We supply palletizing cells to feed mills, cement packers and small bottling plants, and so far we buy in the robot. I want our own floor-standing palletizing arm in the catalogue, about 120 a year. It has to carry 240 kg, gripper included, over two shifts of lifts without a pause. The load must stay level all the way from conveyor to pallet. Pallets are 1.2 by 1.0 m and can stand anywhere round the column. The gripper's centre line has to get 2.7 m out from the column's, and at 2.2 m out the flange must work from 0.5 to 2.3 m above the floor. I'd like 100°/s at the column, 90°/s at the arms, and a return to the same spot within ±1 mm.

It stands on concrete, and whatever touches the floor must fit a 1.25 m square. Keep it under 2 t without the load. Our 380 V three-phase cabinet stands beside it, so your job ends at the robot's connectors. The halls are dusty: IP54. Customers' grippers fit ISO 9409-1-125-6-M10 and need 6 bar air and 24 V signals at the wrist.

If a drive runs away at full speed with full load, the arm has to stop itself without wrecking its big parts. A few small parts and bearings may need renewing afterwards. Integrators must also be able to limit the column's turn for their own cell, as ISO 10218-1 asks. We run every robot in at full load before it ships, so include a dummy weight. Aim for a build cost under €35,000 without the cabinet.

# The design

The arm has to hold 240 kg nearly 3 m from its column, and hold it level. The first question is how many driven axes that takes. A pallet needs three positions and one turn about the vertical, so four will do if something else keeps the flange level.

**Keeping the load level**

A fifth, driven wrist axis could do it. J4's axis stands 265 mm ahead of the wrist pivot, so that axis would hold 240 × 9.81 × 0.265 = 624 N m. This is more than the 412 N m reducer that turns the gripper can take, and it would put another motor at the arm's end. Two parallelograms do the same with rods and bearings. One runs from a post on the turntable to a plate at the elbow, the other from that plate to the wrist. At the forearm's upper limit the upper rod has its shortest lever, 183 mm, and the load pulls it with 624 / 0.183 = 3.4 kN.

I make the lower arm 1,160 and the forearm 1,280 between pivots. With the shoulder 310 ahead of the column, the reach is 2,995. At 2.2 m out the flange rises to 1.82 m above the robot's own base, which is too low. Almost 0.5 m more lower arm would cost J2 about 2 kN m, so I put the robot on an 850 mm stand instead. The flange then works from 0.26 to 2.67 m above the floor.

**What the shoulder carries**

The load and an 80 kg wrist give J3 (240 + 80) × 9.81 × 1.28 = 4.0 kN m with the forearm level, and about 4.4 with the forearm's own weight. A J3 motor at the elbow would be the simple layout. Its 38 kg and the reducer's 50 would add 88 × 9.81 × 1.16 = 1.0 kN m to J2. I set both drives on the shoulder axis, facing each other, and let J3 work through a 340 crank and a drive rod. At full reach the crank stands 153° from the lower arm, its lever is 340 × sin 27° = 154 mm, and the rod pulls with 4,370 / 0.154 = 28 kN. Nearer to flat the force climbs steeply, so the controller keeps that angle between 28° and 153°.

J2 sees about 6.8 kN m at full reach, against 4.9 rated. A counterweight 0.5 m behind the shoulder would need 3,200 / (9.81 × 0.5) = 650 kg, which breaks the 2 t limit. Two nested springs in a barrel pull 13.6 kN on a 233 mm lever and take 3.2 kN m, which leaves the drive 3.6 there and about 3.8 at its worst angle.

Both shoulder motors give 48 × 159 × 0.8 = 6.1 kN m, so their reducers set the rating. The same 7.5 kW motor drives J1 through a 4:1 gear pair and a hollow 35.5:1 reducer: 48 × 142 × 0.8 = 5.45 kN m. That is more than the reducer's 4.3, and I rate the axis at 3.95. About 3,560 kg m² turns at full reach, so the 8.6 kN m peak, if the motor holds it to full speed, reaches 120°/s in 0.9 s. The J1 reducer's bearings carry about 14.8 kN m of tilt against 20. For J4 the worst load is a full 1.2 by 1.0 m layer, 240 × 2.44 / 12 = 49 kg m². Its 1,000 N m peak turns that at 20 rad/s². Three equal motors and two equal reducers keep the bought list short, which the cost aim needs.

**Iron, steel and the stand**

The base, turntable, arms, crank, rods, elbow plate, wrist and motor adapters are ductile iron sand castings. Welded boxes would each need jigging and stress relief before the same boring; at 120 a year patterns are the better spend. The shapes pay for it with draft, cored hollows and 4 mm of stock on most machined faces. The lower levelling rod comes from the drive rod's pattern. Pins are turned from 42CrMo4, most covers and caps from C45.

The linkage's passive pivots run on preloaded taper rollers, the balancer's two eyes on spherical plain bearings. Where pins sit in forks, shims ground at assembly set the preload. The elbow's two stubs are drawn together by an M20 with 180 kN, so they act as one shaft and the ears' bending stays out of the bearings.

The stand is a welded frame of steel tube with a 31.75 mm S355 top, milled for the base after welding. Its feet span 1,100 mm. The machine and load would resist tipping with 1,940 × 9.81 × 0.55 = 10.5 kN m, less than the 14.8 that tips it, so twenty M16 anchors must hold it to the concrete. Their pull in an emergency stop has to be worked out.

**Running past the end**

A fixed stop on J1 would cost (52 + 36) / 300 rad, or 17° of the turn. So a pin under the turntable pushes a sliding dog, which meets its link only at 182° either way. The link is annealed stainless steel and stretches to absorb about 7.8 kJ. A motor still pushing adds 8.6 × 0.26 = 2.2 kJ, for which the link must be checked too. J2 ends both ways, and J3 at its upper end, on aluminium crush tubes, 40 outside and 32.5 inside. Their 427 mm² carries J2's peak and the arm's weight, (11,000 + 3,800) / 0.19 = 78 kN, at 182 MPa. The alloy typically yields at about 214, but only 170 is guaranteed, so a tube from each bar must first bear that force on the press. A runaway folds them; how far, with its motor still driving, is to be worked out. Two shorter tubes keep the crank's parallelogram from folding flat. Twelve M16 threads in the base's deck take an integrator's own column stops.

**Cables, assembly and service**

Nine cables and a 10 mm air hose rise through the hollow J1 axis. They are gripped below and above, with 1.7 m free between, so half a turn is about 105° a metre in cable made for 180. Lines to the wrist run in one conduit inside the lower arm. At the motors, keyed plugs of different sizes keep power out of encoder sockets.

The stand is anchored first, then come base, J1 reducer and turntable. The lower arm goes between the cheeks with crank and hub fitted, and the shoulder drives close on it from outside. Forearm, elbow plate, drive rod, wrist, levelling rods, balancer and harness follow. The balancer's springs are caged on their rod, so its cover can be screwed on without load. Every taper-roller pivot has a grease nipple, and the encoder battery is changed from outside the connector plate.

**Check against the brief**

Payload: to be tested with the dummy weight, which is included: a steel block on four tie rods, about 240 kg with its plate. Lifts without a pause: to be tested for heat; the reducers' life over two shifts is to be worked out from their makers' ratings. J3's RMS load is about 4.8 kN m against 4.9 rated, so there is no room for a heavier gripper. Level load: met by the linkage's geometry; its play and sag are to be tested. Reach, 2,995 mm in every direction against 2,700: met. Flange height, 0.26 to 2.67 m against 0.5 to 2.3: met. Speeds: the gearing allows 120°/s at the column and 110°/s at the arms, at 2,840 and 2,915 rpm of the motors' 3,000. With the full load they are to be tested: raising it at 90°/s with the forearm level takes 4,370 × 1.57 / 0.8 = 8.6 kW from J3's 7.5 kW motor, which it can give only for moments; its torque curve at 2,385 rpm has to confirm that. Return within ±1 mm: to be tested. J1's gear pair has 0.24 mm of play, which is 0.24 / 125 / 35.5 × 2,995 = 0.16 mm at the flange. The reducer's lost motion, typically 1 arc minute, adds 0.87 mm, and J2's and J3's must be counted too. Floor space, 1,100 mm square against 1,250: met. Mass: met by estimate, 1,700 kg against 2,000, to be weighed. 380 V supply, gripper flange with six M10 on 125 mm, 6 bar air in a 10 mm hose and 24 V signals: met. IP54: to be tested. Integrators' stops: threads provided, their strength to be worked out and tested. Cost: not costed, which must be done against the €35,000 before release; shared motors, castings, a shared pattern and four axes serve it.

Runaway: missed at J3's lower end, elsewhere to be worked out and tested. The brief allows some weak spots here, but not all. A hard J2 stop may overload the thin bearing in the lower arm's far ear, and a hard fold the drive rod's bearings, so these are renewed with the tubes. With the lower arm less than 22° above level, only the controller keeps the forearm from swinging down against the wrist casting. A runaway J3 would drive it there, so the crank must meet a crush tube on the turntable just past the forearm's working range, and stop short of that blow; the tube's size, and a place clear of the lower arm and drive rod, have to be worked out. J2's stop tail passes the turntable's front wall by just 6 mm, which the castings' tolerances can use up, so one of them must be cut back there. Lifting the robot needs a spreader frame and about 5.7 m under the hook, because its centre of gravity lies high above the four eye bolts. Slung without that frame it can tip over, so a kit comes with every robot, which weighs about 1.3 t without its stand: a bought frame for 2 t, 900 mm square, with four 2.2 m ropes down to the eye bolts and four 2.58 m ones up to the hook. A 120 by 100 mm plate on the base, between the front eye bolts, shows the folded arm and forbids lifting without the kit.

The model that follows doesn't have the extra J3 stop, the cut-back at J2's stop tail or the lifting kit yet. Please don't release it for building until all three are in.

design.py (build123d, millimetres) builds the pieces and their assembly, and ends with product, the parts list, where each made piece names the folder of its shop programs. Its other words: bodies: what moves as one, the first standing still; joins: how the copies of a body hold; joints: a tree, each at 0 in the pose drawn; stops: copies that meet at the end of a range; loops: pins that close a linkage; couples: gears, screws, belts and cables; followers: pushed along until they touch; springs: their two ends; cables: drawn only; order: each copy with the way it comes from, and how far; show: about six seconds of the product at work; stands: false if it is held, hung or bolted down; mounted: what a wall, door or bench holds; pushed: stays until it is moved on; yearly: how many are made in a year; spec: the ratings, loads, sizes and flows of such a product; drives: what moves each axis; tools: tool points with their payload; unit: two parts of one bought reducer or screw; tolerances: datums, sizes and fits that matter, by piece. Part 1 of 5:

FILE: design.py
"""Four-axis palletizing robot, 240 kg, on its pedestal and with its test weight."""

import math
from collections import namedtuple
from contextlib import contextmanager
from functools import cache

from build123d import *


def polar(r, angle):
    return Vector(r * math.cos(math.radians(angle)), r * math.sin(math.radians(angle)))


def ring(pcd, count, start=0):
    return [tuple(polar(pcd / 2, start + 360 * k / count))[:2] for k in range(count)]


def groups(pcd, offsets):
    """Three groups of bolts, between a reducer's three crankshafts."""
    return [tuple(polar(pcd / 2, middle + a))[:2] for middle in (60, 180, 300) for a in offsets]


def corners(x, y):
    return [(x, y), (-x, y), (-x, -y), (x, -y)]


def around(centre, points):
    return [(centre[0] + x, centre[1] + y) for x, y in points]


# The linkage, seen from the balancer's side: X forward, Y up from the base's face, Z toward that side.
SHOULDER = Vector(310, 720)
LOWER_ARM, FOREARM, CRANK = 1160, 1280, 340
LOWER_ANGLE, FORE_ANGLE, CRANK_ANGLE = 66, -44.5, 123
LOWER_RANGE, FORE_RANGE, FOLD = (5, 130), (-110, 10), (28, 153)  # above level, and between crank and lower arm
UPPER_LINK = Vector(325, 243)
LOWER_LINK = polar(370, 150)
J4_OFFSET, BALANCER_RISE, BALANCER_Z = 265, 235, 275
ELBOW = SHOULDER + polar(LOWER_ARM, LOWER_ANGLE)
WRIST = ELBOW + polar(FOREARM, FORE_ANGLE)
TAIL = polar(CRANK, CRANK_ANGLE - FORE_ANGLE)
POST = SHOULDER + LOWER_LINK
ANCHOR = SHOULDER + Vector(0, BALANCER_RISE)
BALANCER_SPAN = (ELBOW - ANCHOR).length
BALANCER_ANGLE = math.degrees(math.atan2((ELBOW - ANCHOR).Y, (ELBOW - ANCHOR).X))

# Shop sizes
DRAFT, STOCK, EDGE, BREAK, BLEND = 1.5, 4, 0.8, 0.5, 8
SLIP, PRESS, TIGHT, SHIM = 0.04, 0.02, 0.04, 1.5
CONE_PLAY = 0.02  # a ground g6 seat, on which a bearing's cone slides
PILOT_PLAY = 0.2  # a large reducer lines itself up before its screws are tightened
PITCH = {3: 0.5, 4: 0.7, 5: 0.8, 6: 1, 8: 1.25, 10: 1.5, 12: 1.75, 16: 2, 20: 2.5}
TAP_DRILL = {3: 2.5, 4: 3.3, 5: 4.2, 6: 5, 8: 6.8, 10: 8.5, 12: 10.2, 16: 14, 20: 17.5}
CLEAR = {3: 3.4, 4: 4.5, 5: 5.5, 6: 6.6, 8: 9, 10: 11, 12: 13.5, 16: 17.5, 20: 22}
HEAD = {3: 5.5, 4: 7, 5: 8.5, 6: 10, 8: 13, 10: 16, 12: 18, 16: 24, 20: 30}
HEX_KEY = {3: 2.5, 4: 3, 5: 4, 6: 5, 8: 6, 10: 8, 12: 10, 16: 14, 20: 17}
POINT = 0.3  # a drill's point, in diameters
TOOLING = 6.6  # holes for the screws that hold a casting on the machine

# Mastering. A long pin through the turntable's post enters the lower arm, or the crank, when that link stands 125 degrees above level.
# J1 and J4 each have two radial holes that lie one over the other at zero, and take a two-pin gauge.
MASTER_PIN, GAUGE_PIN = (12, 20), (8, 12)  # diameter, depth
MASTER_R, MASTER_ANGLE, MASTER_LEAD = 200, 125, 7
POST_MASTER, LINK_MASTER = [tuple(SHOULDER + polar(MASTER_R, MASTER_ANGLE + MASTER_LEAD))[:2]], [tuple(polar(MASTER_R, MASTER_LEAD))[:2]]
TABLE_GAUGE, WRIST_GAUGE, FLANGE_GAUGE = 320, -105, 24

# Pedestal
PEDESTAL, PEDESTAL_HIGH = 900, 850
TUBE, TOP_RAIL, TUBE_WALL, TUBE_CORNER = 120.65, 101.6, 6.35, 6.35
TOP_RAIL_WIDE = 88.9  # leaves the robot's screws clear
TOP_PLATE, FOOT_PLATE, FOOT, GUSSET, GUSSET_PLATE = 31.75, 15.88, 220, 100, 9.53
SEAT, SEAT_DEEP = 216, 3  # four seats for the robot's feet, milled level after welding
UNDER_TOP, TOP_TOOLING = PEDESTAL_HIGH + SEAT_DEEP - TOP_PLATE, ring(560, 4)
BASE_DRAINS = corners(200, 200)  # in the seats' inner corners, the lowest places under the base
LEG_LONG = UNDER_TOP - FOOT_PLATE
RAIL_LONG = PEDESTAL - 2 * TUBE
FOOT_AT = 440
CORNER_STUDS = [(72, 72), (72, -78), (-78, 72)]
SIDE_STUDS = [(72, 75), (72, -75)]
STUD_LONG = 135
LOCATOR, LOCATOR_AT = (38.1, 44.45, 120), (415, 365)

# Base
BASE_R, BASE_DECK, BASE_WALL, BASE_PARTING = 336, 198, 16, 8
NECK_R, NECK_TOP = 205, 240
PAD_IN, PAD_OUT, PAD_HIGH, PAD_SEAT, RIB = 180, 390, 40, 36, 24
PADS = corners((PAD_IN + PAD_OUT) / 2, (PAD_IN + PAD_OUT) / 2)
BASE_BOLTS = corners(335, 255) + corners(255, 335)
BASE_DOWELS, BASE_DOWEL = corners(290, 290)[::2], (16, 40)
DIAMOND_HEAD, DIAMOND = 15.9, (12, 21)  # the second dowel's head, and the diagonals of the rhombus that it is relieved to
# The robot is lifted without load or pedestal, and only when folded for transport: J1 at +35 degrees, the lower arm 35 back, the forearm 14 below level.
# Four upright ropes, 2200 long, lead to a spreader frame 900 square, which hangs level 2500 under the hook
EYE_BOLTS, EYE_BOLT, EYE_BOLT_COLLAR, EYE_BOLT_RING = corners(332, 332), (20, 30), (40, 14), (72, 40, 71)  # DIN 580 M20; the ring's outside, inside and height
POCKET_BACK, POCKET_DRAFT, LIFTING_PLATE, LIFTING_PLATE_AT = 250, 9, (120, 100, 0.5), 122
SLEEVE_LONG = 55
CUP_FLOOR = 174
BASE_TOOLING = corners(92, 254)
BOX_FACE, BOX_MID, WINDOW, GASKET, SQUEEZED = 386, 92, (220, 104), 3, 2.5
PLATE_SCREWS = [(x, y) for x in (-124, 0, 124) for y in (-64, 64)]
SHEET, SOCKETS, SOCKET_SCREWS = 4.76, [(-82, 0), (-32, 0)], corners(16, 51.5)  # size 16B bulkhead housing
BOX_TOP, EARTH_SEAT, EARTH_SCREW, EARTH_STUD, LUG_THICK, LUG_STACK = 178, 176, (-345, -129), (6, 0), 1, 1.7
SKIRT_SEAL, PLUG_HIGH = (20, 11), 221
AIR_AT, AIR_UNION, COUPLING, HOSE = (5, -34), 20, 14, 10
BOARD, BOARD_AT, BOARD_HOLES, STANDOFF = (80, 68, 1.6), (66, 0), corners(35, 29), 12
CELL_COVER, CELL_COVER_SCREWS, LEAD_HOLE, LEAD_AT = (90, 104, 46), [(0, 58), (0, -58)], 8, (94, -42)
HOLDER_PIN = (-26, 20)
HOLDER_RIVETS = around(HOLDER_PIN, [(2.75, 5.995), (49.23, -5.995)])  # Keystone 2460, for one AA cell
BOARD_PLUG, BOARD_PLUG_HIGH = (32, 1), 7  # pin 1 of an eight-way JST XH header

# J1's end stop, behind the neck. The stop pin pushes a dog along two rails until, at 182 degrees either way, the dog meets a link that lies round them.
# An overrun stretches the link's two legs: 240 kg at full reach and 120 degrees a second, 7.8 kJ, draw them out by 75 mm, or 29%, with 125 kN at most.
# J1 then stands at 197 degrees, and the link is renewed
STOP_PAD, STOP_ROOF, STOP_LANE, STOP_TRAVEL, STOP_PLAY = 202, 166, -291, 54, 0.3
DOG, SOLE = (36, 38, 69.85), (150, 63.5, 25)  # along the rails, across them, high
STOP_RAIL, RAIL_FOOT, RAIL_LIP, RAIL_SUNK = (50.8, 38.1), 28.6, 12.7, 13
RAIL_SCREWS, RAIL_DOWELS = [(55 * k, 0) for k in range(-2, 3)], [(-27.5, 0), (27.5, 0)]
STOP_LONG, STOP_MIDDLE, RAIL_AT = SOLE[0] + 2 * STOP_TRAVEL, (SOLE[0] - DOG[0]) / 2, SOLE[1] / 2 + STOP_PLAY + RAIL_FOOT / 2
LINK_PLATE, LINK_LEG, LINK_BAR, LINK_RELIEF = 9.53, 10.5, 55, 5
STOP_PIN, STOP_SPIGOT = (52, 56), (48, 76)
CELL_STOPS = [tuple(polar(280, side * angle + half))[:2] for side in (1, -1) for angle in (45, 90, 124) for half in (-9, 9)]  # M16 pairs for a cell's own stops (ISO 10218-1)

# Stops of J2 and J3. Each buffer is an aluminium crush tube, met 1 degree past the working range. It bears a drive's peak unharmed;
# an overrun with 240 kg at full speed folds it by up to half its length, and it is then renewed.
# The lower arm carries one on its back and one on a tail of its near ear, and each meets a lug on its cheek; the crank comes down on a third,
# on a post over the gear housing. Two shorter ones on the lower arm meet the drive rod's eyes before the parallelogram folds flat
OVERRUN, STOP_BUFFER, ARM_BUFFER = 1, 52, 35
BUFFER_D, BUFFER_BORE, BUFFER_FLOOR, BUFFER_SCREW = 40, 32.5, 4, (8, 16)
ARM_STOP_R, LUG_ROOT, LUG_FLARE = 190, 226, 22
ArmStop = namedtuple("ArmStop", "angle hand z met toe heel")  # its angle from the arm, the way that its buffer points, the arm's angle when it is met; its lug's toe and back corners
BACK_STOP = ArmStop(44, 1, -120, LOWER_RANGE[1] + OVERRUN, 22, [(112, 605), (140, 605)])
TAIL_STOP = ArmStop(216, -1, 127, LOWER_RANGE[0] - OVERRUN, 45, [(128, 720), (140, 710)])
CRANK_POST_AT, CRANK_POST, CRANK_POST_SPIGOT = (112, 0), 50, (32, 26)
CRANK_STOP, CRANK_PAD, CRANK_PAD_DROP = CRANK_ANGLE - FORE_ANGLE + FORE_RANGE[1] + OVERRUN, 62, 120  # the pad on the crank's heel then lies level, so far under the shoulder axis
CRANK_POST_TOP = SHOULDER.Y - CRANK_PAD_DROP - STOP_BUFFER

# Reducers
Reducer = namedtuple("Reducer", "rim pilot long flange journal race cheek bore crank planet gears screw screws bolt bolts spigot o_ring")
J1_GEAR = Reducer(412, 350, 120, (25, 60), 310, 338, 42, 140, 99, 28, (-26, -8), 12, ring(380, 16, 11.25), 16, groups(292, (-30, -10, 10, 30)), (266, 258), 68)
ARM_GEAR = Reducer(325, 284, 98, (65, 100), 240, 270, 34, 55, 66, 41.5, (102, 116), 12, ring(304, 16, 11.25), 16, groups(170, (-18, 0, 18)), (140, 55), 102)
J4_GEAR = Reducer(190, 160, 64, (19, 43), 122, 148, 23, 35, 36, 21.5, (66, 74), 8, ring(175, 16, 11.25), 10, groups(104, (-13, 13)), (50, 35), 52)
SPIGOT, END_CAP, CAP_COLLAR = 6, 12, 3
# A bought carrier's holes can't be reamed with the link's, so its dowels are slotted spring pins, which take up 0.2 between the two patterns.
# At each shoulder output nine screws hold 15 kN m by friction and three pins 21 in shear, against the reducer's 24.5 in an emergency stop
ARM_DOWELS, ARM_DOWEL = ring(170, 3, 24), (16, 32)
J4_DOWELS, J4_DOWEL = [(54, 0)], (6, 16)
SPRING_PIN = {6: (1.2, 1.2), 16: (3, 2)}  # ISO 8752: wall, and length of the chamfer

# Servo motors: z runs from the flange's face toward the encoder.
Motor = namedtuple("Motor", "side long cap cap_long pilot pcd screw flange shaft shaft_long key end_screw")
BIG_MOTOR = Motor(180, 250, 92, 34, 114.3, 200, 12, 20, 35, 79, (10, 8, 63), 12)
SMALL_MOTOR = Motor(110, 135, 76, 32, 95, 130, 8, 12, 19, 32, (6, 6, 22), 6)

# J1 gear stage
MODULE, WHEEL_TEETH, PINION_TEETH, BACKLASH = 2.5, 100, 25, 0.12
J1_CENTRES, J1_MOTOR_ANGLE = MODULE * (WHEEL_TEETH + PINION_TEETH) / 2, 160
J1_MOTOR = tuple(polar(J1_CENTRES, J1_MOTOR_ANGLE))[:2]
WHEEL_AT, WHEEL_WIDE, PINION_WIDE, WHEEL_BORE, WHEEL_ROOM = 334, 28, 32, 110, 264
WHEEL_SCREWS = ring(125, 6)
CENTRE_BEARING, ROOF_BEARING = (110, 140, 16), (105, 130, 13)  # ISO 15 61822 under the wheel and 61821 over it
CABLE_TUBE, CABLE_TUBE_BORE, CABLE_TUBE_FOOT, CABLE_TUBE_TOP = 90, 76.2, CUP_FLOOR - 22, 408
BUNDLE, BUNDLE_SIZES, GROMMET = ring(48, 9, 20) + [(0, 0)], (14, 8, 14, 8, 8, 8, 14, 8, 10, HOSE), 20

# The harness is gripped under the base's deck and on the turntable's bridge. Between them it lies free in a spiral and rises through the tube:
# 1.7 m for J1's 180 degrees, which is 105 degrees a metre. Each station: x, y, z, heading, lean from upright
LOOM_CLAMP, LOOM_SEAT = (-131, 227, 118, 25, 90), BASE_DECK - 2
LOOM = [(60, 222, 96, -25, 97), (172, 110, 74, -65, 97), (185, -40, 58, -105, 94), (100, -165, 48, -145, 92), (-40, -200, 45, 175, 90),
        (-150, -150, 45, 130, 90), (-172, -58, 45, 70, 90), (-90, 0, 45, 0, 90), (-26, 0, 71, 0, 45), (0, 0, 135, 0, 0)]

# Turntable
TABLE_FACE, TABLE_R, TRAY_FLOOR, TRAY_RIM = 300, 228, 338, 410
GEAR_ROOF, GEAR_TOP, ROOF_SEAT, BOLT_SEAT, J1_SEAT = 378, 400, 398, 395, 412
ROOF_SEAL, SEAT_UNDER = GEAR_ROOF + ROOF_BEARING[2] + 1, GEAR_TOP - 14
BRIDGE_POSTS, BRIDGE_POST, J1_OUTLET = ring(164, 2, J1_MOTOR_ANGLE - 90), 62, ring(190, 1, J1_MOTOR_ANGLE + 180)
BRIDGE_AT = ROOF_SEAT + BRIDGE_POST
HOOD, HOOD_PILOT, HOOD_BORE = 120, 102, 95
CHEEK_R, CHEEK_IN, NOTCH, FRONT_TOP, FRONT_STEP = 176, 180, 165, 540, 685
CHEEK_OUT = 249  # 1 under the reducer's flange, so that the adapter bears on that flange alone
BELLY, SIDE_PAD, SIDE_SCREWS = (340, 460, 125), 248, [(0, 407), (40, 407), (150, 407)]
TRAY_DRAINS = [tuple(polar(188, angle))[:2] for angle in (15, 33, 115, 215, 245, 300, 345)]
TABLE_TOOLING, POST_TOOLING = [(200, 500), (330, 395), (410, 520)], [(45, 860), (62, 830), (112, 835), (100, 865)]
WEB_IN, WEB_OUT = 188, 229
TABLE_WEBS = {1: [(-75, 385, 34), (60, 385, 34), (40, 450, 20), (-62, 500, -76)], -1: [(-75, 385, 34), (135, 385, 34), (175, 640, 34), (-85, 640, -218)]}
CONDUIT_HOLE, TABLE_SIDE, SHOULDER_CONDUIT = (328, 488), 246, 38
STOP_AT, STOP_BOSS, INDEX_AT = (300, 0), 42, (186, 158)
LEDGE, DATUM_AT, DATUM = 518, (-52, -207), (88, 38.1, 19.05)
DATUM_SCREWS = [(-5, 0), (28, 0)]
ANCHOR_FACE, ANCHOR_EAR, ANCHOR_R, POST_HALF = 236, 42, 39, 19
ADAPTER_R, ADAPTER_RING, ADAPTER_DISC, ADAPTER_HIGH, ADAPTER_PLUGS = 166, 20, 34, 128, [(-25, 104), (25, -104)]

# Tapered roller bearings with their seals
Roller = namedtuple("Roller", "bore outer wide collar seal cap screw screws")
SMALL = Roller(30, 55, 17, 40, 7, 80, 6, ring(67, 6, 30))  # ISO 355 32006
MEDIUM = Roller(40, 68, 19, 50, 8, 104, 6, ring(86, 6, 30))  # ISO 355 32008
LARGE = Roller(65, 100, 23, 80, 10, 165, 10, ring(140, 8, 22.5))  # ISO 355 32013
SEALS = [(32, 52, 7), (60, 80, 10), (90, 110, 12), *[(r.collar, r.outer, r.seal) for r in (SMALL, MEDIUM, LARGE)]]
INPUT_SEALS = SEALS[:2]  # they run at the motors' speed, and are of FKM
LOCKNUT = {30: (44, 11), 40: (56, 12)}  # GUK 30 and GUK 40, self-locking and turned from the front by a peg socket: outside, width
EYE_R, EYE, LUG, GAP, CAP = 45, 58, 54, 4, 8
HORN_Z = -89
UPPER_ROD_Z = HORN_Z - LUG / 2 - GAP - EYE / 2
PLATE_Z = UPPER_ROD_Z - EYE / 2 - GAP - LUG / 2
LOWER_ROD_Z = PLATE_Z - LUG / 2 - GAP - EYE / 2
PLATE_HUB, FORK, FORK_SLOT, ROD_BOW = 64, 56, 33, 45

# Lower arm and forearm: x along the link, its two edges, half its width
LOWER_ROWS = [(20, -138, 126, 147), (130, -138, 104, 146), (260, -130, 78, 140), (390, -125, 60, 131), (520, -124, 47, 124), (650, -124, 42, 121),
              (780, -124, 45, 121), (910, -122, 56, 127), (1040, -110, 72, 138), (1150, -84, 82, 146)]
LOWER_WALL, LOWER_HUB_R, LOWER_HALF, LOWER_SLOT, ELBOW_R, ELBOW_SLOT, CROTCH = 14, 148, 150, 95, 88, 85, 860
LOWER_HOLES = [(486, -42), (764, -42)]
FAR_EAR, LOWER_TOOLING = 146, [(300, 16), (620, -80), (940, -20)]
EAR_NUB = (LOWER_ARM + 85, -49)
SUPPORT = (200, 250, 24)  # ISO 15 61840
BUFFERS, BUFFER_RIB = [(312, 74), (853, 57)], 31  # each on a rib inside the arm's back
CLIP_FOOT, CLIP_STUD = 64, 12
POST_CLIP, POST_CLIP_FOOT = (CRANK_POST_AT[0], 522, 58, 35), 35  # holds the conduit beside the crank and out of J3's stop
ARM_CLIP, ARM_GUIDE, FORE_CLIP = (*LOWER_TOOLING[0], 56, -15), (*LOWER_TOOLING[2], 48, -30), (240, 88, 0, 42)  # x, y, z, heading of the conduit
FORE_ROWS = [(-125, 58, 190, 77), (0, 34, 190, 78), (150, 27, 185, 78), (300, 29, 178, 78), (450, 29, 170, 78), (600, 26, 160, 78), (750, 21, 147, 78),
             (900, 11, 130, 78), (1040, -5, 110, 78), (1170, -27, 86, 78), (1275, -50, 54, 78)]
FORE_WALL, FORE_HALF, FORE_HUB_R, WRIST_R, WRIST_SLOT, WRIST_LUG = 10, 80, 74, 57, 42, 76
FORE_PLUG, FORE_PLUG_SEAT = (-44, 90), 76
FORE_HOLE, FORE_SLOTS = (350, 100), [((602, 90), (705, 83)), ((1008, 55), (1050, 50))]
CLAMPS = [(782, 82, -11), (958, 50, -12)]
FORE_TOOLING = [(100, 140), (432, 104), (533, 100), (1130, 30)]
CLAMP_SCREWS, CLAMP_HIGH, CONDUIT, BRACKET_PLATE = [(0, 27), (0, -27)], 44, 32, 9.53
GUARD_AT, GUARD_SCREWS, GUARD_PLATE = (345, 184), corners(55, 40), 7.94
# J3's nine output screws go on through the hub into the crank. With the crank's own eight they hold 23.3 kN m by friction, twice the drive's peak,
# and three dowels take the rest of an emergency stop's 24.5
CRANK_BACK, CRANK_FLOOR, CRANK_STEP, CRANK_SCREWS, FORK_ROOT, CRANK_HEEL = -92, -68, -52, ring(108, 8, 22.5), (200, 60), (185, 62, 62)
CRANK_DOWELS, CRANK_DOWEL = ring(170, 3), (16, 50)
CRANK_TOOLING, HUB_TOOLING, PLATE_TOOLING = [(138, -12), (120, 78)], [(-92, -64), (-19, 110)], [(-200, 168), (0, 180), (215, 200)]

# Wrist, from its pivot
J4_SEAT, J4_FACE, FLANGE_FACE, FLANGE_R, WRIST_HOUSING = -64, -138, -222, 87, 120
MOTOR_PLATE, PLATE_SHOULDER, J4_PLUGS = 146, 28, ring(123, 4)[:2]
BRACKET_Z, BRACKET_SCREWS = 118, [(150, -102), (225, -102)]
BRACKET_CLAMP, TOOL_BOX, TOOL_BOX_SCREWS = (28, -52, -16), (180, -5), [(0, 54), (0, 18), (0, -18)]
TOOL_BOX_ENDS, TOOL_SOCKETS, TOOL_AIR = (-42, 90), (26, 70), -22  # room for M23 plugs with 32 nuts, and for fingers at the coupling's sleeve
HORN_WEB = 6  # how far the horn's web lies behind its rim
NECK_TOOLING, HORN_TOOLING = [(85, -45)], [(312, 158), (148, -10)]
FLANGE_SCREWS, FLANGE_PILOT, FLANGE_REGISTER, FLANGE_DOWEL = ring(125, 6, 30), 80, 160, (62.5, 0)  # ISO 9409-1-125-6-M10
FLANGE_SUNK = 11
TOOL_PLATE, TOOL_THICK, TIE_RODS, SPARE_SCREWS = 262, 19.05, corners(108, 108), corners(108, 72) + corners(72, 108)
WEIGHT, WRAP, TIE_ROD, NUT_POCKET = (280, 280, 390), 10, 410, 30
TAPE, TAPE_AT = 38, (-112, -352)

# Balancer, from the elbow down
BARREL, BARREL_WALL, BARREL_TOP, BARREL_END = 196.85, 12.7, 70, 755
HEAD_RIM, HEAD_THICK = 183, 20  # leaves a ledge on the tube's end for a 5 fillet weld, which so stays inside the tube's outline
BARREL_BORE, BARREL_SCREWS = BARREL - 2 * BARREL_WALL, ring(BARREL - BARREL_WALL, 12, 15)
WARNING_PLATE, WARNING_AT = (85, 125, 0.5), 590
BALANCER_EYE, BALANCER_EYE_R, EYE_NECK, ROD_NECK = 63.5, 49, 62, 88
BALL_JOINT = (40, 62, 28, 22)  # ISO 12240 GE 40
ROD_D, ROD_LONG, ROD_SOCKET, EYE_SOCKET = 38.1, 692, 10, 44
CROSS_PIN, CROSS_PIN_HEAD, CROSS_PIN_AT, KEEPER_AT, ROD_FLATS = 16, (20, 4), (68, 0), (68, 18.5), (32, 30)
BUSH, WIPER, BAND = (47.6, 63.5), (50.8, 7), (1.5, 10)  # outside and length; the wear band's wall and width
PISTON, SPRING_BOSS, PISTON_BOSS, PISTON_VENTS = 20, 64, 30, ring(51, 6, 30)
GUIDE, GUIDE_FLANGE = (92, 150), (128, 5)
JACK_HOLES = [(0, 70), (0, -70)]
SPRING_SEAT = BARREL_END - SPIGOT
SPRING_TOP = BALANCER_SPAN - ROD_NECK + EYE_SOCKET + ROD_SOCKET - ROD_LONG - PISTON_BOSS
# The pair gives 5.2 kN with the arm upright and 13.6 kN at full lean. Off the robot the rod's eye comes to rest on the cover with 2.9 kN:
# the pack is then caged on its rod, and the cover's screws carry nothing. Two M12 jack screws through the head stretch it onto its pins.
Spring = namedtuple("Spring", "outside wire coils free fitted")
OUTER_SPRING = Spring(166, 18, 14, 720, SPRING_SEAT - SPRING_TOP)
INNER_SPRING = Spring(122, 13, 19, 730, OUTER_SPRING.fitted - 2 * GUIDE_FLANGE[1])

UP = (Align.CENTER, Align.CENTER, Align.MIN)
DOWN = (Align.CENTER, Align.CENTER, Align.MAX)
ORIGIN = [(0, 0)]


def near(z):
    """A face at z that looks toward +Z."""
    return Plane.XY.offset(z)


def far(z):
    """A face at z that looks toward -Z; its y runs the other way."""
    return Plane((0, 0, z), (1, 0, 0), (0, 0, -1))


def above(y, x=0):
    """A face of a link at height y that looks up."""
    return Plane((x, y, 0), (1, 0, 0), (0, 1, 0))


def below(y, x=0):
    return Plane((x, y, 0), (1, 0, 0), (0, -1, 0))


def rim(centre, r, angle, z=0):
    """A face on the rim of a round boss, looking away from its axis."""
    return Plane(Vector(*centre, z) + polar(r, angle), (0, 0, 1), polar(1, angle))


def flipped(points):
    return [(x, -y) for x, y in points]


def xy(point):
    return point.X, point.Y


def belt(*wheels):
    """The outline that runs anticlockwise round circles (x, y, r); a negative r is a hollow curve."""
    pairs = list(zip(wheels, wheels[1:] + wheels[:1]))
    normals = [math.degrees(math.atan2(b[1] - a[1], b[0] - a[0]) - math.acos((a[2] - b[2]) / math.dist(a[:2], b[:2]))) for a, b in pairs]

    def on(wheel, angle):
        return Vector(wheel[:2]) + polar(wheel[2], angle)

    with BuildSketch() as outline:
        with BuildLine():
            for (wheel, following), come, leave in zip(pairs, normals[-1:] + normals, normals):
                sweep = (leave - come) % 360 if wheel[2] > 0 else -((come - leave) % 360)
                ThreePointArc(on(wheel, come), on(wheel, come + sweep / 2), on(wheel, leave))
                Line(on(wheel, leave), on(following, leave))
        make_face()
    face = outline.face()
    return face if face.normal_at().Z > 0 else -face


def panel(x0, y0, x1, y1, r):
    return belt((x0 + r, y0 + r, r), (x1 - r, y0 + r, r), (x1 - r, y1 - r, r), (x0 + r, y1 - r, r))


def disc(x, y, r):
    return Face(Wire.make_circle(r, Plane((x, y, 0))))


def drafted(outline, z0, z1, edge=0, parting=0, draft=DRAFT):
    """A cast body from z0 to z1 that is widest at the parting, with its free ends rounded."""
    parting = min(max(parting, z0), z1)
    ends = [z for z in (z0, z1) if z != parting]
    with BuildPart() as body:
        for z in ends:
            extrude(Pos(0, 0, parting) * (outline if z > parting else -outline), amount=abs(z - parting), taper=draft)
        if edge:
            fillet([e for e in body.edges() if any(all(abs(e.position_at(t).Z - z) < 1e-3 for t in (0, 0.5, 1)) for z in ends)], edge)
    return body.part


def blend(body, feature, r=BLEND):
    """Add a feature to the casting being built, with a fillet where they meet."""
    add(feature)
    fillet(body.edges(Select.NEW), r)


def recess(outline, floor, top):
    """A cast hollow that opens from floor to top."""
    return drafted(outline, min(floor, top), max(floor, top), edge=4, parting=top, draft=10)


def limb(rows, corner, wall=0):
    """A lofted box section along X with draft toward both sides; with wall, the room inside it."""
    with BuildPart() as body:
        for x, y0, y1, half in rows:
            y0, y1, half = y0 + wall, y1 - wall, half - wall
            lean = half * math.tan(math.radians(DRAFT + 0.5))
            with BuildSketch(Plane.YZ.offset(x)) as section:
                Polygon((y0, 0), (y0 + lean, -half), (y1 - lean, -half), (y1, 0), (y1 - lean, half), (y0 + lean, half), align=None)
                fillet([v for v in section.vertices() if abs(v.Y) > 1], corner)
        loft()
    return body.part


def turned(points, edge=EDGE):
    """A body of revolution about Z from its half section (r, z), with its outside corners broken."""
    area = sum(a[0] * b[1] - b[0] * a[1] for a, b in zip(points, points[1:] + points[:1]))
    points = [Vector(p) for p in (points if area > 0 else points[::-1])]
    section = []
    for before, corner, after in zip(points[-1:] + points, points, points[1:] + points[:1]):
        come, leave = corner - before, after - corner
        if edge and corner.X > 0 and come.normalized().cross(leave.normalized()).Z > 0.99 and min(come.length, leave.length) > 2.2 * edge:
            section += [corner - come.normalized() * edge, corner + leave.normalized() * edge]
        else:
            section.append(corner)
    with BuildPart() as body:
        with BuildSketch(Plane.XZ):
            Polygon(*[xy(p) for p in section], align=None)
        revolve(axis=Axis.Z)
    return body.part


def steps(z, *lengths):
    """A stepped contour from z on: each (diameter, z at its end)."""
    points = []
    for d, end in lengths:
        points += [(d / 2, z), (d / 2, end)]
        z = end
    return points


def shaft(z, *lengths, bore=0, edge=EDGE):
    """A stepped shaft or sleeve; bore is one diameter or a contour from steps() that runs the same way."""
    inside = bore if isinstance(bore, list) else steps(z, (bore, lengths[-1][1]))
    return turned(steps(z, *lengths) + inside[::-1], edge)


# Machined features. Each cuts the part being built, at the points "at" of the plane "on", and is noted for the piece's programs.
Cut = namedtuple("Cut", "kind on at sizes")
CUTS = []


def machine(kind, on, at, tool, **sizes):
    with Locations(*[on.location * Pos(*p) for p in at]):
        add(tool, mode=Mode.SUBTRACT)
    CUTS.append(Cut(kind, on, at, sizes))


def face_off(on, at, d, hole=0, over=STOCK):
    """A round flat: all that stands up to "over" above the plane goes."""
    machine("face", on, at, shaft(0, (d, over + 0.5), edge=0), d=d, hole=hole, over=over)


def track(on, d, island, over):
    """A ring-shaped flat round an island."""
    machine("face", on, ORIGIN, shaft(0, (d, over + 0.5), bore=island, edge=0), d=d, hole=0, island=island, over=over)


def flat(on, at, size, over=STOCK, depth=0):
    """An oblong flat, or with depth a pocket."""
    machine("flat", on, at, Solid.extrude(Pos(0, 0, -depth) * panel(-size[0] / 2, -size[1] / 2, size[0] / 2, size[1] / 2, 12), (0, 0, depth + over + 0.5)), size=size, over=over, depth=depth)


def bore(on, at, d, depth, cored=0, fit=True, true_for=None):
    """A flat-bottomed bore. One that fits has a lead-in, and is finished in line for its depth or for true_for."""
    lead = [(d / 2, -EDGE), (d / 2 + EDGE, 0)] if fit else [(d / 2, 0)]
    machine("bore", on, at, turned([(0, 0), (0, -depth), (d / 2, -depth), *lead], 0), d=d, depth=depth, cored=cored, fit=fit,
            true_for=depth if true_for is None else true_for)


def drill(on, at, d, depth):
    machine("drill", on, at, turned([(0, 0), (0, -depth - POINT * d), (d / 2, -depth), (d / 2, 0)], 0), d=d, depth=depth)


def ream(on, at, d, depth):
    """The reamer stops 0.5 short of the drill."""
    core = round(d, 1) - (0.2 if d <= 13 else 0.5)
    machine("ream", on, at, turned([(0, 0), (0, -depth - POINT * core), *steps(0, (d, 0.5 - depth), (core, -depth))[::-1]], 0), d=d, core=core, depth=depth)


def tap(on, at, size, depth):
    core, deep = TAP_DRILL[size], depth + 2.5 * PITCH[size]
    machine("tap", on, at, turned([(0, 0), (0, -deep - POINT * core), *steps(0, (size, -depth), (core, -deep))[::-1]], 0), size=size, depth=depth, deep=deep)


def break_edges(piece):
    """Chamfer the outline of the plate being built, on both its faces."""
    faces = piece.faces().filter_by(Plane.XY).sort_by(Axis.Z)
    for on, face in ((far(0), faces[0]), (near(faces[-1].center().Z), faces[-1])):
        CUTS.append(Cut("edge", on, ORIGIN, {"outline": face.outer_wire()}))
    chamfer(faces[0].outer_wire().edges() + faces[-1].outer_wire().edges(), BREAK)


def tooling(at, half, wall):
    """Holes in line through both walls of a hollow casting."""
    drill(near(half), at, TOOLING, wall)
    drill(far(-half), flipped(at), TOOLING, wall)


def grease_way(on, depth):
    """From a nipple into an eye: between its bearings, or behind them where a cover shuts one side. The seals' lips point outward, so the old grease lifts them and leaves."""
    drill(on, ORIGIN, TAP_DRILL[6], depth)
    tap(on, ORIGIN, 6, 9)


def seats(roller, at, half):
    """An eye: both faces, and a seat for a bearing and its seal on each side of a shoulder."""
    for on, points in ((near(half), at), (far(-half), flipped(at))):
        face_off(on, points, roller.cap + 34, hole=roller.outer - 18)
        bore(on, points, roller.outer - TIGHT, roller.seal + 1 + roller.wide, cored=roller.outer - 18)
        bore(on.offset(-roller.seal - 1 - roller.wide), points, roller.outer - 6, half - roller.seal - roller.wide, cored=roller.outer - 18, fit=False)


def cap_holes(roller, on, at):
    tap(on, [p for centre in at for p in around(centre, roller.screws)], roller.screw, 2.2 * roller.screw)


def lug(roller, at, top, bottom, hole):
    """A boss or fork that takes a flanged pin: two faces and a bore through both, in line where a boring head reaches."""
    first, second = (0, top - bottom + 0.3) if top - bottom < 130 else (hole, hole)
    for on, points, through in ((near(top), at, first), (far(bottom), flipped(at), second)):
        face_off(on, points, roller.cap + 20)
        bore(on, points, roller.collar, hole, true_for=through)


def cored(x, y, d, half):
    """The core of a hole along the pull, with its prints."""
    return drafted(disc(x, y, d / 2 + half * math.tan(math.radians(DRAFT))), -half, half)


# Castings, in ductile iron. Each has a body as the pattern leaves it and a core, and is then machined.

PLATE_NIPPLE_ANGLE = 300
ELBOW_NIPPLE, PLATE_NIPPLE, WRIST_NIPPLE = rim((0, 0), FORE_HUB_R - 0.8, 250, -36), rim((0, 0), 63.5, PLATE_NIPPLE_ANGLE, -23.5), rim((0, 0), 52, 215)
UPPER_COVERS, LOWER_COVERS = (1, -1), (-1, -1)  # the side on which each eye of a levelling rod has its cover


def rod_nipples(long, covers=(0, 0)):
    return [rim((x, 0), EYE_R + 1 - abs(side) / 2, angle, side * (EYE / 2 - SMALL.seal - 1)) for x, angle, side in zip((0, long), (180, 0), covers)]


def on_both_rails(holes):
    return [(STOP_LANE + side * RAIL_AT, STOP_MIDDLE + x) for side in (1, -1) for x, _ in holes]


@cache
def base_body():
    with BuildPart() as body:
        add(drafted(disc(0, 0, BASE_R), BASE_PARTING, BASE_DECK, 18, draft=3))
        blend(body, drafted(disc(0, 0, NECK_R + 2), BASE_DECK - 20, NECK_TOP + STOCK, 3))
        blend(body, [rib.rotate(Axis.Z, 90 * k) for k in range(4) for rib in (base_rib(), mirror_rib())], 12)
        add(drafted(panel(-BOX_FACE - 22, -152, -200, 152, 12), BASE_PARTING, BOX_TOP, 8))  # connector box
        add(drafted(panel(-378, -112, -206, 216, 20), BASE_PARTING, STOP_PAD + STOCK, 3))  # pad of the end stop
        pad = belt((PAD_IN + 10, PAD_IN + 10, 10), (PAD_OUT - 22, PAD_IN + 22, 22), (PAD_OUT - 70, PAD_OUT - 70, 70), (PAD_IN + 22, PAD_OUT - 22, 22))
        with PolarLocations(0, 4):
            add(drafted(pad, -STOCK, PAD_HIGH, 3, parting=BASE_PARTING))
        add(front_pocket(), mode=Mode.SUBTRACT)
    return body.part


def base_rib():
    with BuildPart() as rib:
        for z, reach, half in ((BASE_PARTING, PAD_OUT - 7, RIB / 2 + 2.7), (PAD_HIGH - 4, PAD_OUT - 9, RIB / 2 + 1.9), (BASE_DECK - 6, 272, RIB / 2 - 3)):
            with BuildSketch(near(z)):
                add(panel(200, PAD_IN + 17 - half, reach, PAD_IN + 17 + half, 7))
        loft(ruled=True)
    return rib.part


def mirror_rib():
    return base_rib().mirror(Plane((0, 0, 0), z_dir=(1, -1, 0)))


def front_pocket(wall=0):
    return drafted(panel(POCKET_BACK - wall, -108 - wall, 460, 108 + wall, 34 + wall), 44 - wall, BASE_DECK + 4, 8 + wall, parting=BASE_DECK + 4, draft=POCKET_DRAFT)


def pocket_wall(z):
    """The flat back of the front pocket at height z, square to its draft."""
    lean = polar(1, POCKET_DRAFT)
    return Plane((POCKET_BACK + (BASE_DECK + 4 - z) * lean.Y / lean.X, 0, z), (0, 1, 0), (lean.X, 0, lean.Y))


@cache
def base_core():
    with BuildPart() as core:
        add(drafted(disc(0, 0, BASE_R - BASE_WALL), -40, BASE_DECK - 18, 10, parting=BASE_PARTING, draft=3))
        add(drafted(panel(-BOX_FACE + 16, -118, -200, 118, 12), 36, 148, 8))
        add(drafted(panel(-357, -92, -200, 194, 12), 40, STOP_ROOF, 8))
        add(front_pocket(BASE_WALL), mode=Mode.SUBTRACT)
        add(drafted(panel(-BOX_FACE - 70, -175, -BOX_FACE, 175, 5), BASE_PARTING, 195, draft=0))  # forms the connector face
        with BuildSketch(base_rear().offset(5)):
            RectangleRounded(*WINDOW, 12)
        extrude(amount=-35)
        add(drafted(disc(0, 0, NECK_R), CUP_FLOOR - 22, BASE_DECK, 10, parting=BASE_DECK), mode=Mode.SUBTRACT)
        add(drafted(panel(-340, -72, STOP_LANE + RAIL_AT + 18, 186, 12), STOP_ROOF, BASE_DECK, 3, parting=BASE_DECK, draft=5), mode=Mode.SUBTRACT)
        with Locations(*CELL_STOPS):
            add(drafted(disc(0, 0, 19), BASE_DECK - 28, BASE_DECK, 3, parting=BASE_DECK, draft=5), mode=Mode.SUBTRACT)
        add(drafted(disc(0, 0, CABLE_TUBE / 2 - 4), CUP_FLOOR - 30, NECK_TOP))
        add(shaft(CUP_FLOOR - 4, (J1_GEAR.pilot - 10, NECK_TOP + 30), bore=steps(CUP_FLOOR - 4, (112, CUP_FLOOR + STOCK), (0, NECK_TOP + 30)), edge=3))
        add(drafted(panel(160, -8, J1_GEAR.pilot / 2 + 6, 8, 5), CUP_FLOOR, PLUG_HIGH + 5))  # leads the grease down past the reducer
    return core.part


def base_rear():
    return Plane((-BOX_FACE, 0, BOX_MID), (0, -1, 0), (-1, 0, 0))


def base_plug():
    return Plane((NECK_R + 1, 0, PLUG_HIGH), (0, 1, 0), (1, 0, 0))


def make_base():
    rear, plug = base_rear(), base_plug()
    with BuildPart() as base:
        add(base_body())
        add(base_core(), mode=Mode.SUBTRACT)
        flat(far(0), PADS, (236, 236))
        ream(far(0), flipped(BASE_DOWELS), BASE_DOWEL[0], BASE_DOWEL[1] / 2 + 2)
        face_off(near(NECK_TOP), ORIGIN, 2 * NECK_R + 10, hole=J1_GEAR.pilot - 12)
        bore(near(NECK_TOP), ORIGIN, J1_GEAR.pilot + PILOT_PLAY, 64, cored=J1_GEAR.pilot - 16)
        face_off(near(CUP_FLOOR), ORIGIN, 120, hole=78)
        bore(near(CUP_FLOOR), ORIGIN, CABLE_TUBE, 24, cored=78)
        tap(near(NECK_TOP), J1_GEAR.screws, J1_GEAR.screw, 30)
        face_off(near(PAD_SEAT), BASE_BOLTS + EYE_BOLTS, 42)
        drill(near(PAD_SEAT), BASE_BOLTS, CLEAR[20], PAD_SEAT + 1)
        tap(near(PAD_SEAT), EYE_BOLTS, EYE_BOLT[0], PAD_SEAT + 5)
        tap(rear, PLATE_SCREWS, 6, 16)
        drill(near(BASE_DECK), BASE_TOOLING, TOOLING, 20)
        face_off(near(EARTH_SEAT), [EARTH_SCREW], 22, over=BOX_TOP - EARTH_SEAT)
        tap(near(EARTH_SEAT), [EARTH_SCREW], 6, 12)
        tap(plug, ORIGIN, 10, 22)  # grease inlet
        flat(near(STOP_PAD), [(-295, 52)], (172, 336))
        tap(near(STOP_PAD), on_both_rails(RAIL_SCREWS), 12, 24)
        ream(near(STOP_PAD), on_both_rails(RAIL_DOWELS), BASE_DOWEL[0] - 0.03, BASE_DOWEL[1] / 2 + 1)
        tap(near(BASE_DECK), CELL_STOPS, 16, 33)
        face_off(near(LOOM_SEAT), [LOOM_CLAMP[:2]], 20, over=BASE_DECK - LOOM_SEAT)
        drill(near(LOOM_SEAT), [LOOM_CLAMP[:2]], CLEAR[8], 18)
        ream(rim((0, 0), NECK_R + 1, 90, PLUG_HIGH), ORIGIN, *GAUGE_PIN)
    return base.part


def upright(part, y=0, x=0):
    """A body about Z, stood on a link's level face."""
    return part.moved(above(y, x).location)


def belly_pocket():
    with BuildPart() as pocket:
        add(drafted(belt((158, 403, 44), (*BELLY[:2], BELLY[2] - 26), (408, 596, 44), (188, 596, 44)), -224, 224, 34))
        add(drafted(disc(*xy(SHOULDER), CHEEK_R + 6), -260, 260), mode=Mode.SUBTRACT)
    return pocket.part

@cache
def turntable_casting():
    (sx, sy), (bx, by, br) = xy(SHOULDER), BELLY
    seat = above(0).location * Pos(*J1_MOTOR) * Rot(0, 0, J1_MOTOR_ANGLE)
    with BuildPart() as room:
        add(drafted(belt((100, 397, 40), (bx, by, br - 24), (450, 1000, 40), (100, 1000, 40)), -CHEEK_IN, CHEEK_IN))
        add(drafted(panel(400, FRONT_TOP, 560, 1000, 20), -NOTCH, NOTCH, 14))
        add(drafted(panel(400, FRONT_STEP - 6, 560, 990, 10), -CHEEK_IN, CHEEK_IN))
        add(belly_pocket())
        with BuildPart():
            add(upright(shaft(TRAY_FLOOR, (2 * TABLE_R - 34, TRAY_RIM + 12), edge=6)))
            add(drafted(panel(-300, TRAY_FLOOR - 10, 300, TRAY_RIM + 30, 10), -WEB_IN, WEB_IN), mode=Mode.INTERSECT)
    with BuildPart() as table:
        add(drafted(belt((160, 405, 70), BELLY, (426, 760, 70), (200, 760, 70)), -TABLE_SIDE, TABLE_SIDE, 55))
        add(step_cut(), mode=Mode.SUBTRACT)
        add(drafted(disc(sx, sy, CHEEK_R + 6), -CHEEK_OUT - STOCK, CHEEK_OUT + STOCK, 9))
        with BuildPart():
            add(upright(shaft(TABLE_FACE - STOCK, (330, TABLE_FACE + 2), (2 * TABLE_R, TRAY_RIM + 8), edge=0)))
            for (x, y), root, r in ((STOP_AT, 40, STOP_BOSS), (INDEX_AT, 30, 26)):
                add(upright(Solid.extrude(belt((0.6 * x, 0.6 * y, root), (x, y, r)), (0, 0, 38)), TABLE_FACE + 2))
                add(upright(Pos(x, y) * shaft(TABLE_FACE - STOCK, (2 * r - 4, TABLE_FACE + 8), edge=0)))
            add(drafted(panel(-400, 250, 400, TRAY_RIM + 5, 20), -260, 260), mode=Mode.INTERSECT)
        add(drafted(belt((20, 380, 30), (140, 380, 30), (140, LEDGE - 16, 20), (-90, LEDGE - 6, 10), (-45, 455, -38)), WEB_IN - 2, WEB_OUT, 5))
        with BuildPart():  # webs that tie each cheek back to the tray
            add(drafted(belt(*TABLE_WEBS[1]), WEB_IN - 4, WEB_OUT - 6, 5))
            add(upright(shaft(TABLE_FACE, (2 * TABLE_R - 4, FRONT_TOP), edge=0)), mode=Mode.INTERSECT)
            add(drafted(belt(*TABLE_WEBS[-1]), 6 - WEB_OUT, 4 - WEB_IN, 5))
        add(drafted(panel(-22, 387, 190, 427, 9), 190, SIDE_PAD, 3))
        blend(table, drafted(belt((sx - 34, 870, 16), (sx + 34, 870, 16), (*xy(ANCHOR), ANCHOR_R)), ANCHOR_FACE - ANCHOR_EAR, ANCHOR_FACE + STOCK, 6))
        add(room.part, mode=Mode.SUBTRACT)
        fillet(table.edges().filter_by(round_a_cheek), BLEND)
        add(drafted(belt((*xy(POST), 44), (165, 625, 30), (250, 830, 40)), PLATE_Z - POST_HALF, PLATE_Z + POST_HALF, 6, parting=0))  # post of the lower levelling rod
        add(drafted(disc(*xy(POST), 49), PLATE_Z - LUG / 2 - STOCK, PLATE_Z + LUG / 2, 3, parting=0))
        add([arm_stop_lug(stop) for stop in (BACK_STOP, TAIL_STOP)])
        add(upright(Pos(*STOP_AT) * shaft(TABLE_FACE + 44, (2 * STOP_BOSS - 4, TABLE_FACE + STOP_SPIGOT[1]), edge=3)))
        for x, y, long, z in ((POST.X - 14, 860, 164, PLATE_Z), (ANCHOR.X - 14, ANCHOR.Y, 28, ANCHOR_FACE - 27)):  # rests for machining upside down
            add(drafted(panel(x, y, x + long, ANCHOR.Y + ANCHOR_R + 2, 5), z - 12, z + 12, draft=0))
        # gear housing and the J1 motor's seat
        add(upright(shaft(TRAY_FLOOR - 10, (326, GEAR_TOP), edge=2)))
        add(upright(drafted(belt((0, 0, 66), (*J1_MOTOR, 66)), GEAR_TOP - 2, J1_SEAT + STOCK)))
        add(upright(Pos(*CRANK_POST_AT) * drafted(disc(0, 0, CRANK_POST / 2 + 1), GEAR_TOP - 2, J1_SEAT + STOCK, parting=GEAR_TOP - 2)))
        with Locations(seat):
            add(shaft(TRAY_FLOOR - 10, (124, GEAR_TOP), edge=0))
            add(drafted(panel(-94, -94, 94, 94, 22), SEAT_UNDER, J1_SEAT + STOCK))
        add(gear_core(), mode=Mode.SUBTRACT)
        for hand in (1, -1):
            add(drafted(disc(sx, sy, ARM_GEAR.rim / 2 - 2.5), *sorted((hand * (CHEEK_OUT - 30), hand * 300)), parting=hand * 300), mode=Mode.SUBTRACT)
        add(turntable_holes(), mode=Mode.SUBTRACT)
    return table.part


def at_stop(stop, points, arm=0):
    """Places round one of J2's buffers, each given outward from its axis and along it from its seat."""
    return turned_by([(ARM_STOP_R + out, stop.hand * (along - STOP_BUFFER / 2)) for out, along in points], arm + stop.angle)


def arm_stop_lug(stop):
    """Its face lies flat on a buffer of the lower arm, and flares into the cheek."""
    r, half, cheek = 4, BUFFER_D / 2 + 1, math.copysign(1, stop.z)
    face = STOP_BUFFER + r - (CHEEK_IN - LUG_FLARE - abs(stop.z)) * math.tan(math.radians(DRAFT))

    def outline(along, corner):
        ends = around(xy(SHOULDER), at_stop(stop, [(-half, along), (half, along)], stop.met))
        return belt(*[(*at, corner) for at in (ends + stop.heel)[::stop.hand]])

    root, tip = outline(face - stop.toe, r + 1), outline(face, r)
    with BuildPart() as block:
        for z, section in ((CHEEK_IN + 2, root), (CHEEK_IN - LUG_FLARE, tip)):
            with BuildSketch(near(cheek * z)):
                add(section)
        loft(ruled=True)
        add(drafted(root, *sorted((cheek * (CHEEK_IN + 2), cheek * LUG_ROOT)), 3))
        add(drafted(tip, *sorted((cheek * (CHEEK_IN - LUG_FLARE), stop.z - cheek * (half + 3))), 2, parting=cheek * CHEEK_IN))
    return block.part


def round_a_cheek(edge):
    middle = edge @ 0.5
    return middle.Y < FRONT_STEP - 1 and 226 < abs(middle.Z) < 247 and abs(math.dist(xy(middle), xy(SHOULDER)) - CHEEK_R) < 1


def turntable_holes():
    """The cores of the reducers' seats, of the conduits' holes and of the anchor's; then that of the post's."""
    return [cored(*xy(SHOULDER), ARM_GEAR.pilot - 14, 300), cored(*CONDUIT_HOLE, 46, 300), drafted(disc(*xy(ANCHOR), 23.5), 0, 270), drafted(disc(*xy(POST), 21.5), -270, 0)]


def step_cut():
    """All above the step in the turntable's front wall."""
    with BuildPart() as cut:
        with BuildSketch(Plane.YZ):
            Polygon((FRONT_STEP + 7, 0), (FRONT_STEP, -260), (900, -260), (900, 260), (FRONT_STEP, 260), align=None)
        extrude(amount=600)
    return cut.part


def gear_core():
    with BuildPart() as core:
        add(upright(shaft(TABLE_FACE - 30, (WHEEL_ROOM - 2 * STOCK, GEAR_ROOF), (96, TRAY_RIM + 30), edge=2)))
        with Locations(above(0).location * Pos(*J1_MOTOR)):
            add(shaft(TABLE_FACE + 12, (80, GEAR_ROOF + 10), (102, TRAY_RIM + 30), edge=2))
    return core.part


def turned_by(points, angle):
    return [xy(Vector(p).rotate(Axis.Z, angle)) for p in points]


def make_turntable():
    bolts = turned_by(J1_GEAR.bolts, J1_MOTOR_ANGLE - 120)
    with BuildPart() as table:
        add(turntable_casting())
        face_off(below(TABLE_FACE), ORIGIN, 336, hole=250)
        face_off(below(TABLE_FACE), flipped([STOP_AT]), 2 * STOP_BOSS + 2)
        face_off(below(TABLE_FACE), flipped([INDEX_AT]), 74)
        drill(above(TRAY_FLOOR), TRAY_DRAINS, TOOLING, TRAY_FLOOR - TABLE_FACE)
        tooling(TABLE_TOOLING, 250, 70)
        drill(near(PLATE_Z + POST_HALF), POST_TOOLING, TOOLING, 2 * POST_HALF + 1)
        bore(below(TABLE_FACE), ORIGIN, J1_GEAR.spigot[0], SPIGOT + 2, cored=252)
        bore(below(TABLE_FACE + SPIGOT + 2), ORIGIN, WHEEL_ROOM, 60, cored=252, fit=False)
        bore(below(GEAR_ROOF), ORIGIN, ROOF_BEARING[1], ROOF_SEAL - GEAR_ROOF, cored=84)
        bore(below(ROOF_SEAL), ORIGIN, 110, 13, cored=96)
        bore(below(TABLE_FACE), flipped([STOP_AT]), STOP_SPIGOT[0], STOP_SPIGOT[1] + 1)
        tap(below(TABLE_FACE), flipped([INDEX_AT]), 10, 18)
        flat(Plane(above(J1_SEAT).location * Pos(*J1_MOTOR) * Rot(0, 0, J1_MOTOR_ANGLE)), ORIGIN, (196, 196))
        bore(above(J1_SEAT), [J1_MOTOR], BIG_MOTOR.pilot, 8, cored=98)
        tap(above(J1_SEAT), around(J1_MOTOR, ring(BIG_MOTOR.pcd, 4, J1_MOTOR_ANGLE + 45)), BIG_MOTOR.screw, 24)
        face_off(above(J1_SEAT), ORIGIN, 136, hole=96)
        bore(above(J1_SEAT), ORIGIN, HOOD_PILOT, 8, cored=96, fit=False)
        face_off(above(J1_SEAT), [CRANK_POST_AT], CRANK_POST + 4)
        bore(above(J1_SEAT), [CRANK_POST_AT], CRANK_POST_SPIGOT[0], CRANK_POST_SPIGOT[1] + 1)
        under_motor = [p for p in bolts if math.dist(p, J1_MOTOR) < 90]
        face_off(above(BOLT_SEAT), under_motor, 26, over=J1_SEAT - BOLT_SEAT)
        face_off(above(BOLT_SEAT), [p for p in bolts if p not in under_motor], 26, over=GEAR_TOP - BOLT_SEAT)
        drill(above(BOLT_SEAT), bolts, CLEAR[16], BOLT_SEAT - TABLE_FACE + 1)
        face_off(above(ROOF_SEAT), BRIDGE_POSTS + J1_OUTLET, 26, over=GEAR_TOP - ROOF_SEAT)
        tap(above(ROOF_SEAT), BRIDGE_POSTS, 8, 11)
        tap(above(ROOF_SEAT), J1_OUTLET, 10, 18)  # grease outlet
        flat(above(LEDGE), [DATUM_AT], (112, 60))
        tap(above(LEDGE), around(DATUM_AT, DATUM_SCREWS), 6, 10)
        for on, centre in ((near(CHEEK_OUT), xy(SHOULDER)), (far(-CHEEK_OUT), flipped([xy(SHOULDER)])[0])):
            ledge = on.offset(LOWER_HALF + ARM_GEAR.flange[0] - CHEEK_OUT)
            face_off(on, [centre], 2 * CHEEK_R + 8, hole=ARM_GEAR.rim - 14)
            bore(on, [centre], ARM_GEAR.rim + 1, 30, cored=ARM_GEAR.rim - 14, fit=False)
            bore(on.offset(-30), [centre], ARM_GEAR.rim + 1, STOCK, cored=ARM_GEAR.pilot - 12, fit=False)
            bore(ledge, [centre], ARM_GEAR.pilot + PILOT_PLAY, 36, cored=ARM_GEAR.pilot - 12)
            tap(ledge, around(centre, ARM_GEAR.screws), ARM_GEAR.screw, 39)
        face_off(near(ANCHOR_FACE), [xy(ANCHOR)], 90, hole=34)
        bore(near(ANCHOR_FACE), [xy(ANCHOR)], 44, ANCHOR_EAR + 1, cored=34)
        tap(near(SIDE_PAD), SIDE_SCREWS, 8, 14)
        face_off(far(PLATE_Z - LUG / 2), flipped([xy(POST)]), 104, hole=30)
        bore(far(PLATE_Z - LUG / 2), flipped([xy(POST)]), SMALL.collar, LUG + 1, cored=30)
        ream(far(PLATE_Z - POST_HALF), flipped(POST_MASTER), MASTER_PIN[0], 2 * POST_HALF + 2)
        ream(far(-TABLE_R), [(0, -TABLE_GAUGE)], *GAUGE_PIN)
    return table.part


@cache
def adapter_body():
    half = BIG_MOTOR.side / 2
    with BuildPart() as body:
        add(drafted(disc(0, 0, ADAPTER_R), -STOCK, ADAPTER_RING + 3, 2, parting=8))
        blend(body, drafted(disc(0, 0, 130), 10, ADAPTER_DISC, 6), 4)
        blend(body, drafted(panel(-80, -80, 80, 80, 30), 20, ADAPTER_HIGH - 10), 12)
        add(drafted(panel(-half - 1, -half - 1, half + 1, half + 1, 14), ADAPTER_HIGH - 22, ADAPTER_HIGH + STOCK))
    return body.part


def adapter_core():
    return shaft(-30, (226, 20), (124, ADAPTER_HIGH - 36), (70, ADAPTER_HIGH + 30), edge=3)


def make_motor_adapter():
    with BuildPart() as adapter:
        add(adapter_body())
        add(adapter_core(), mode=Mode.SUBTRACT)
        face_off(far(0), ORIGIN, 2 * ADAPTER_R + 6, hole=222)
        bore(far(0), ORIGIN, ARM_GEAR.pilot, SPIGOT + 1, cored=222)
        drill(far(0), ARM_GEAR.screws, CLEAR[12], ADAPTER_RING + 4)
        face_off(near(ADAPTER_HIGH), ORIGIN, 256, hole=66)
        bore(near(ADAPTER_HIGH), ORIGIN, BIG_MOTOR.pilot, 8, cored=66)
        bore(near(ADAPTER_HIGH - 8), ORIGIN, 80, 16, cored=66)
        tap(near(ADAPTER_HIGH), ring(BIG_MOTOR.pcd, 4, 45), BIG_MOTOR.screw, 26)
        face_off(near(ADAPTER_RING), ARM_GEAR.screws, 22, over=3)
        tap(near(ADAPTER_DISC), ADAPTER_PLUGS, 8, 17)  # grease inlet and vent; the outlet is in the end cap, beyond the reducer
    return adapter.part


@cache
def lower_arm_body():
    with BuildPart() as body:
        add(limb(LOWER_ROWS, 26))
        add(drafted(disc(0, 0, LOWER_HUB_R + 2), -FAR_EAR - STOCK, LOWER_HALF + STOCK, 7))
        blend(body, drafted(disc(LOWER_ARM, 0, ELBOW_R + 2), -LOWER_HALF - STOCK, LOWER_HALF + STOCK, 12), 30)
        add(drafted(belt((LOWER_ARM + 50, -29, 30), (*EAR_NUB, 13)), 0, LOWER_HALF - 14, 3))
        for x, y in BUFFERS:
            add(drafted(panel(x - 26, y - 16, x + 26, y, 6), -26, 26, 5))
        r, half = 7, BUFFER_D / 2 + 1
        for stop, flank, ear in ((BACK_STOP, [(half, -75)], 1 - FAR_EAR), (TAIL_STOP, [(half - 2, -16), (-90, -76)], LOWER_HALF - 1)):  # the buffers' seats
            rise = abs(stop.z) * math.tan(math.radians(DRAFT)) - r
            outline = at_stop(stop, [(-60, rise), (half, rise), *flank])[::-stop.hand]
            add(drafted(belt(*[(*at, r) for at in outline]), *sorted((0, ear))))
    return body.part


def arm_stop_seats():
    """On the ears, square to their draft."""
    lean = polar(1, DRAFT)
    return [Plane((*at_stop(stop, ORIGIN)[0], stop.z), polar(1, stop.angle), polar(lean.X, stop.angle + 90 * stop.hand) + Vector(0, 0, math.copysign(lean.Y, stop.z)))
            for stop in (BACK_STOP, TAIL_STOP)]
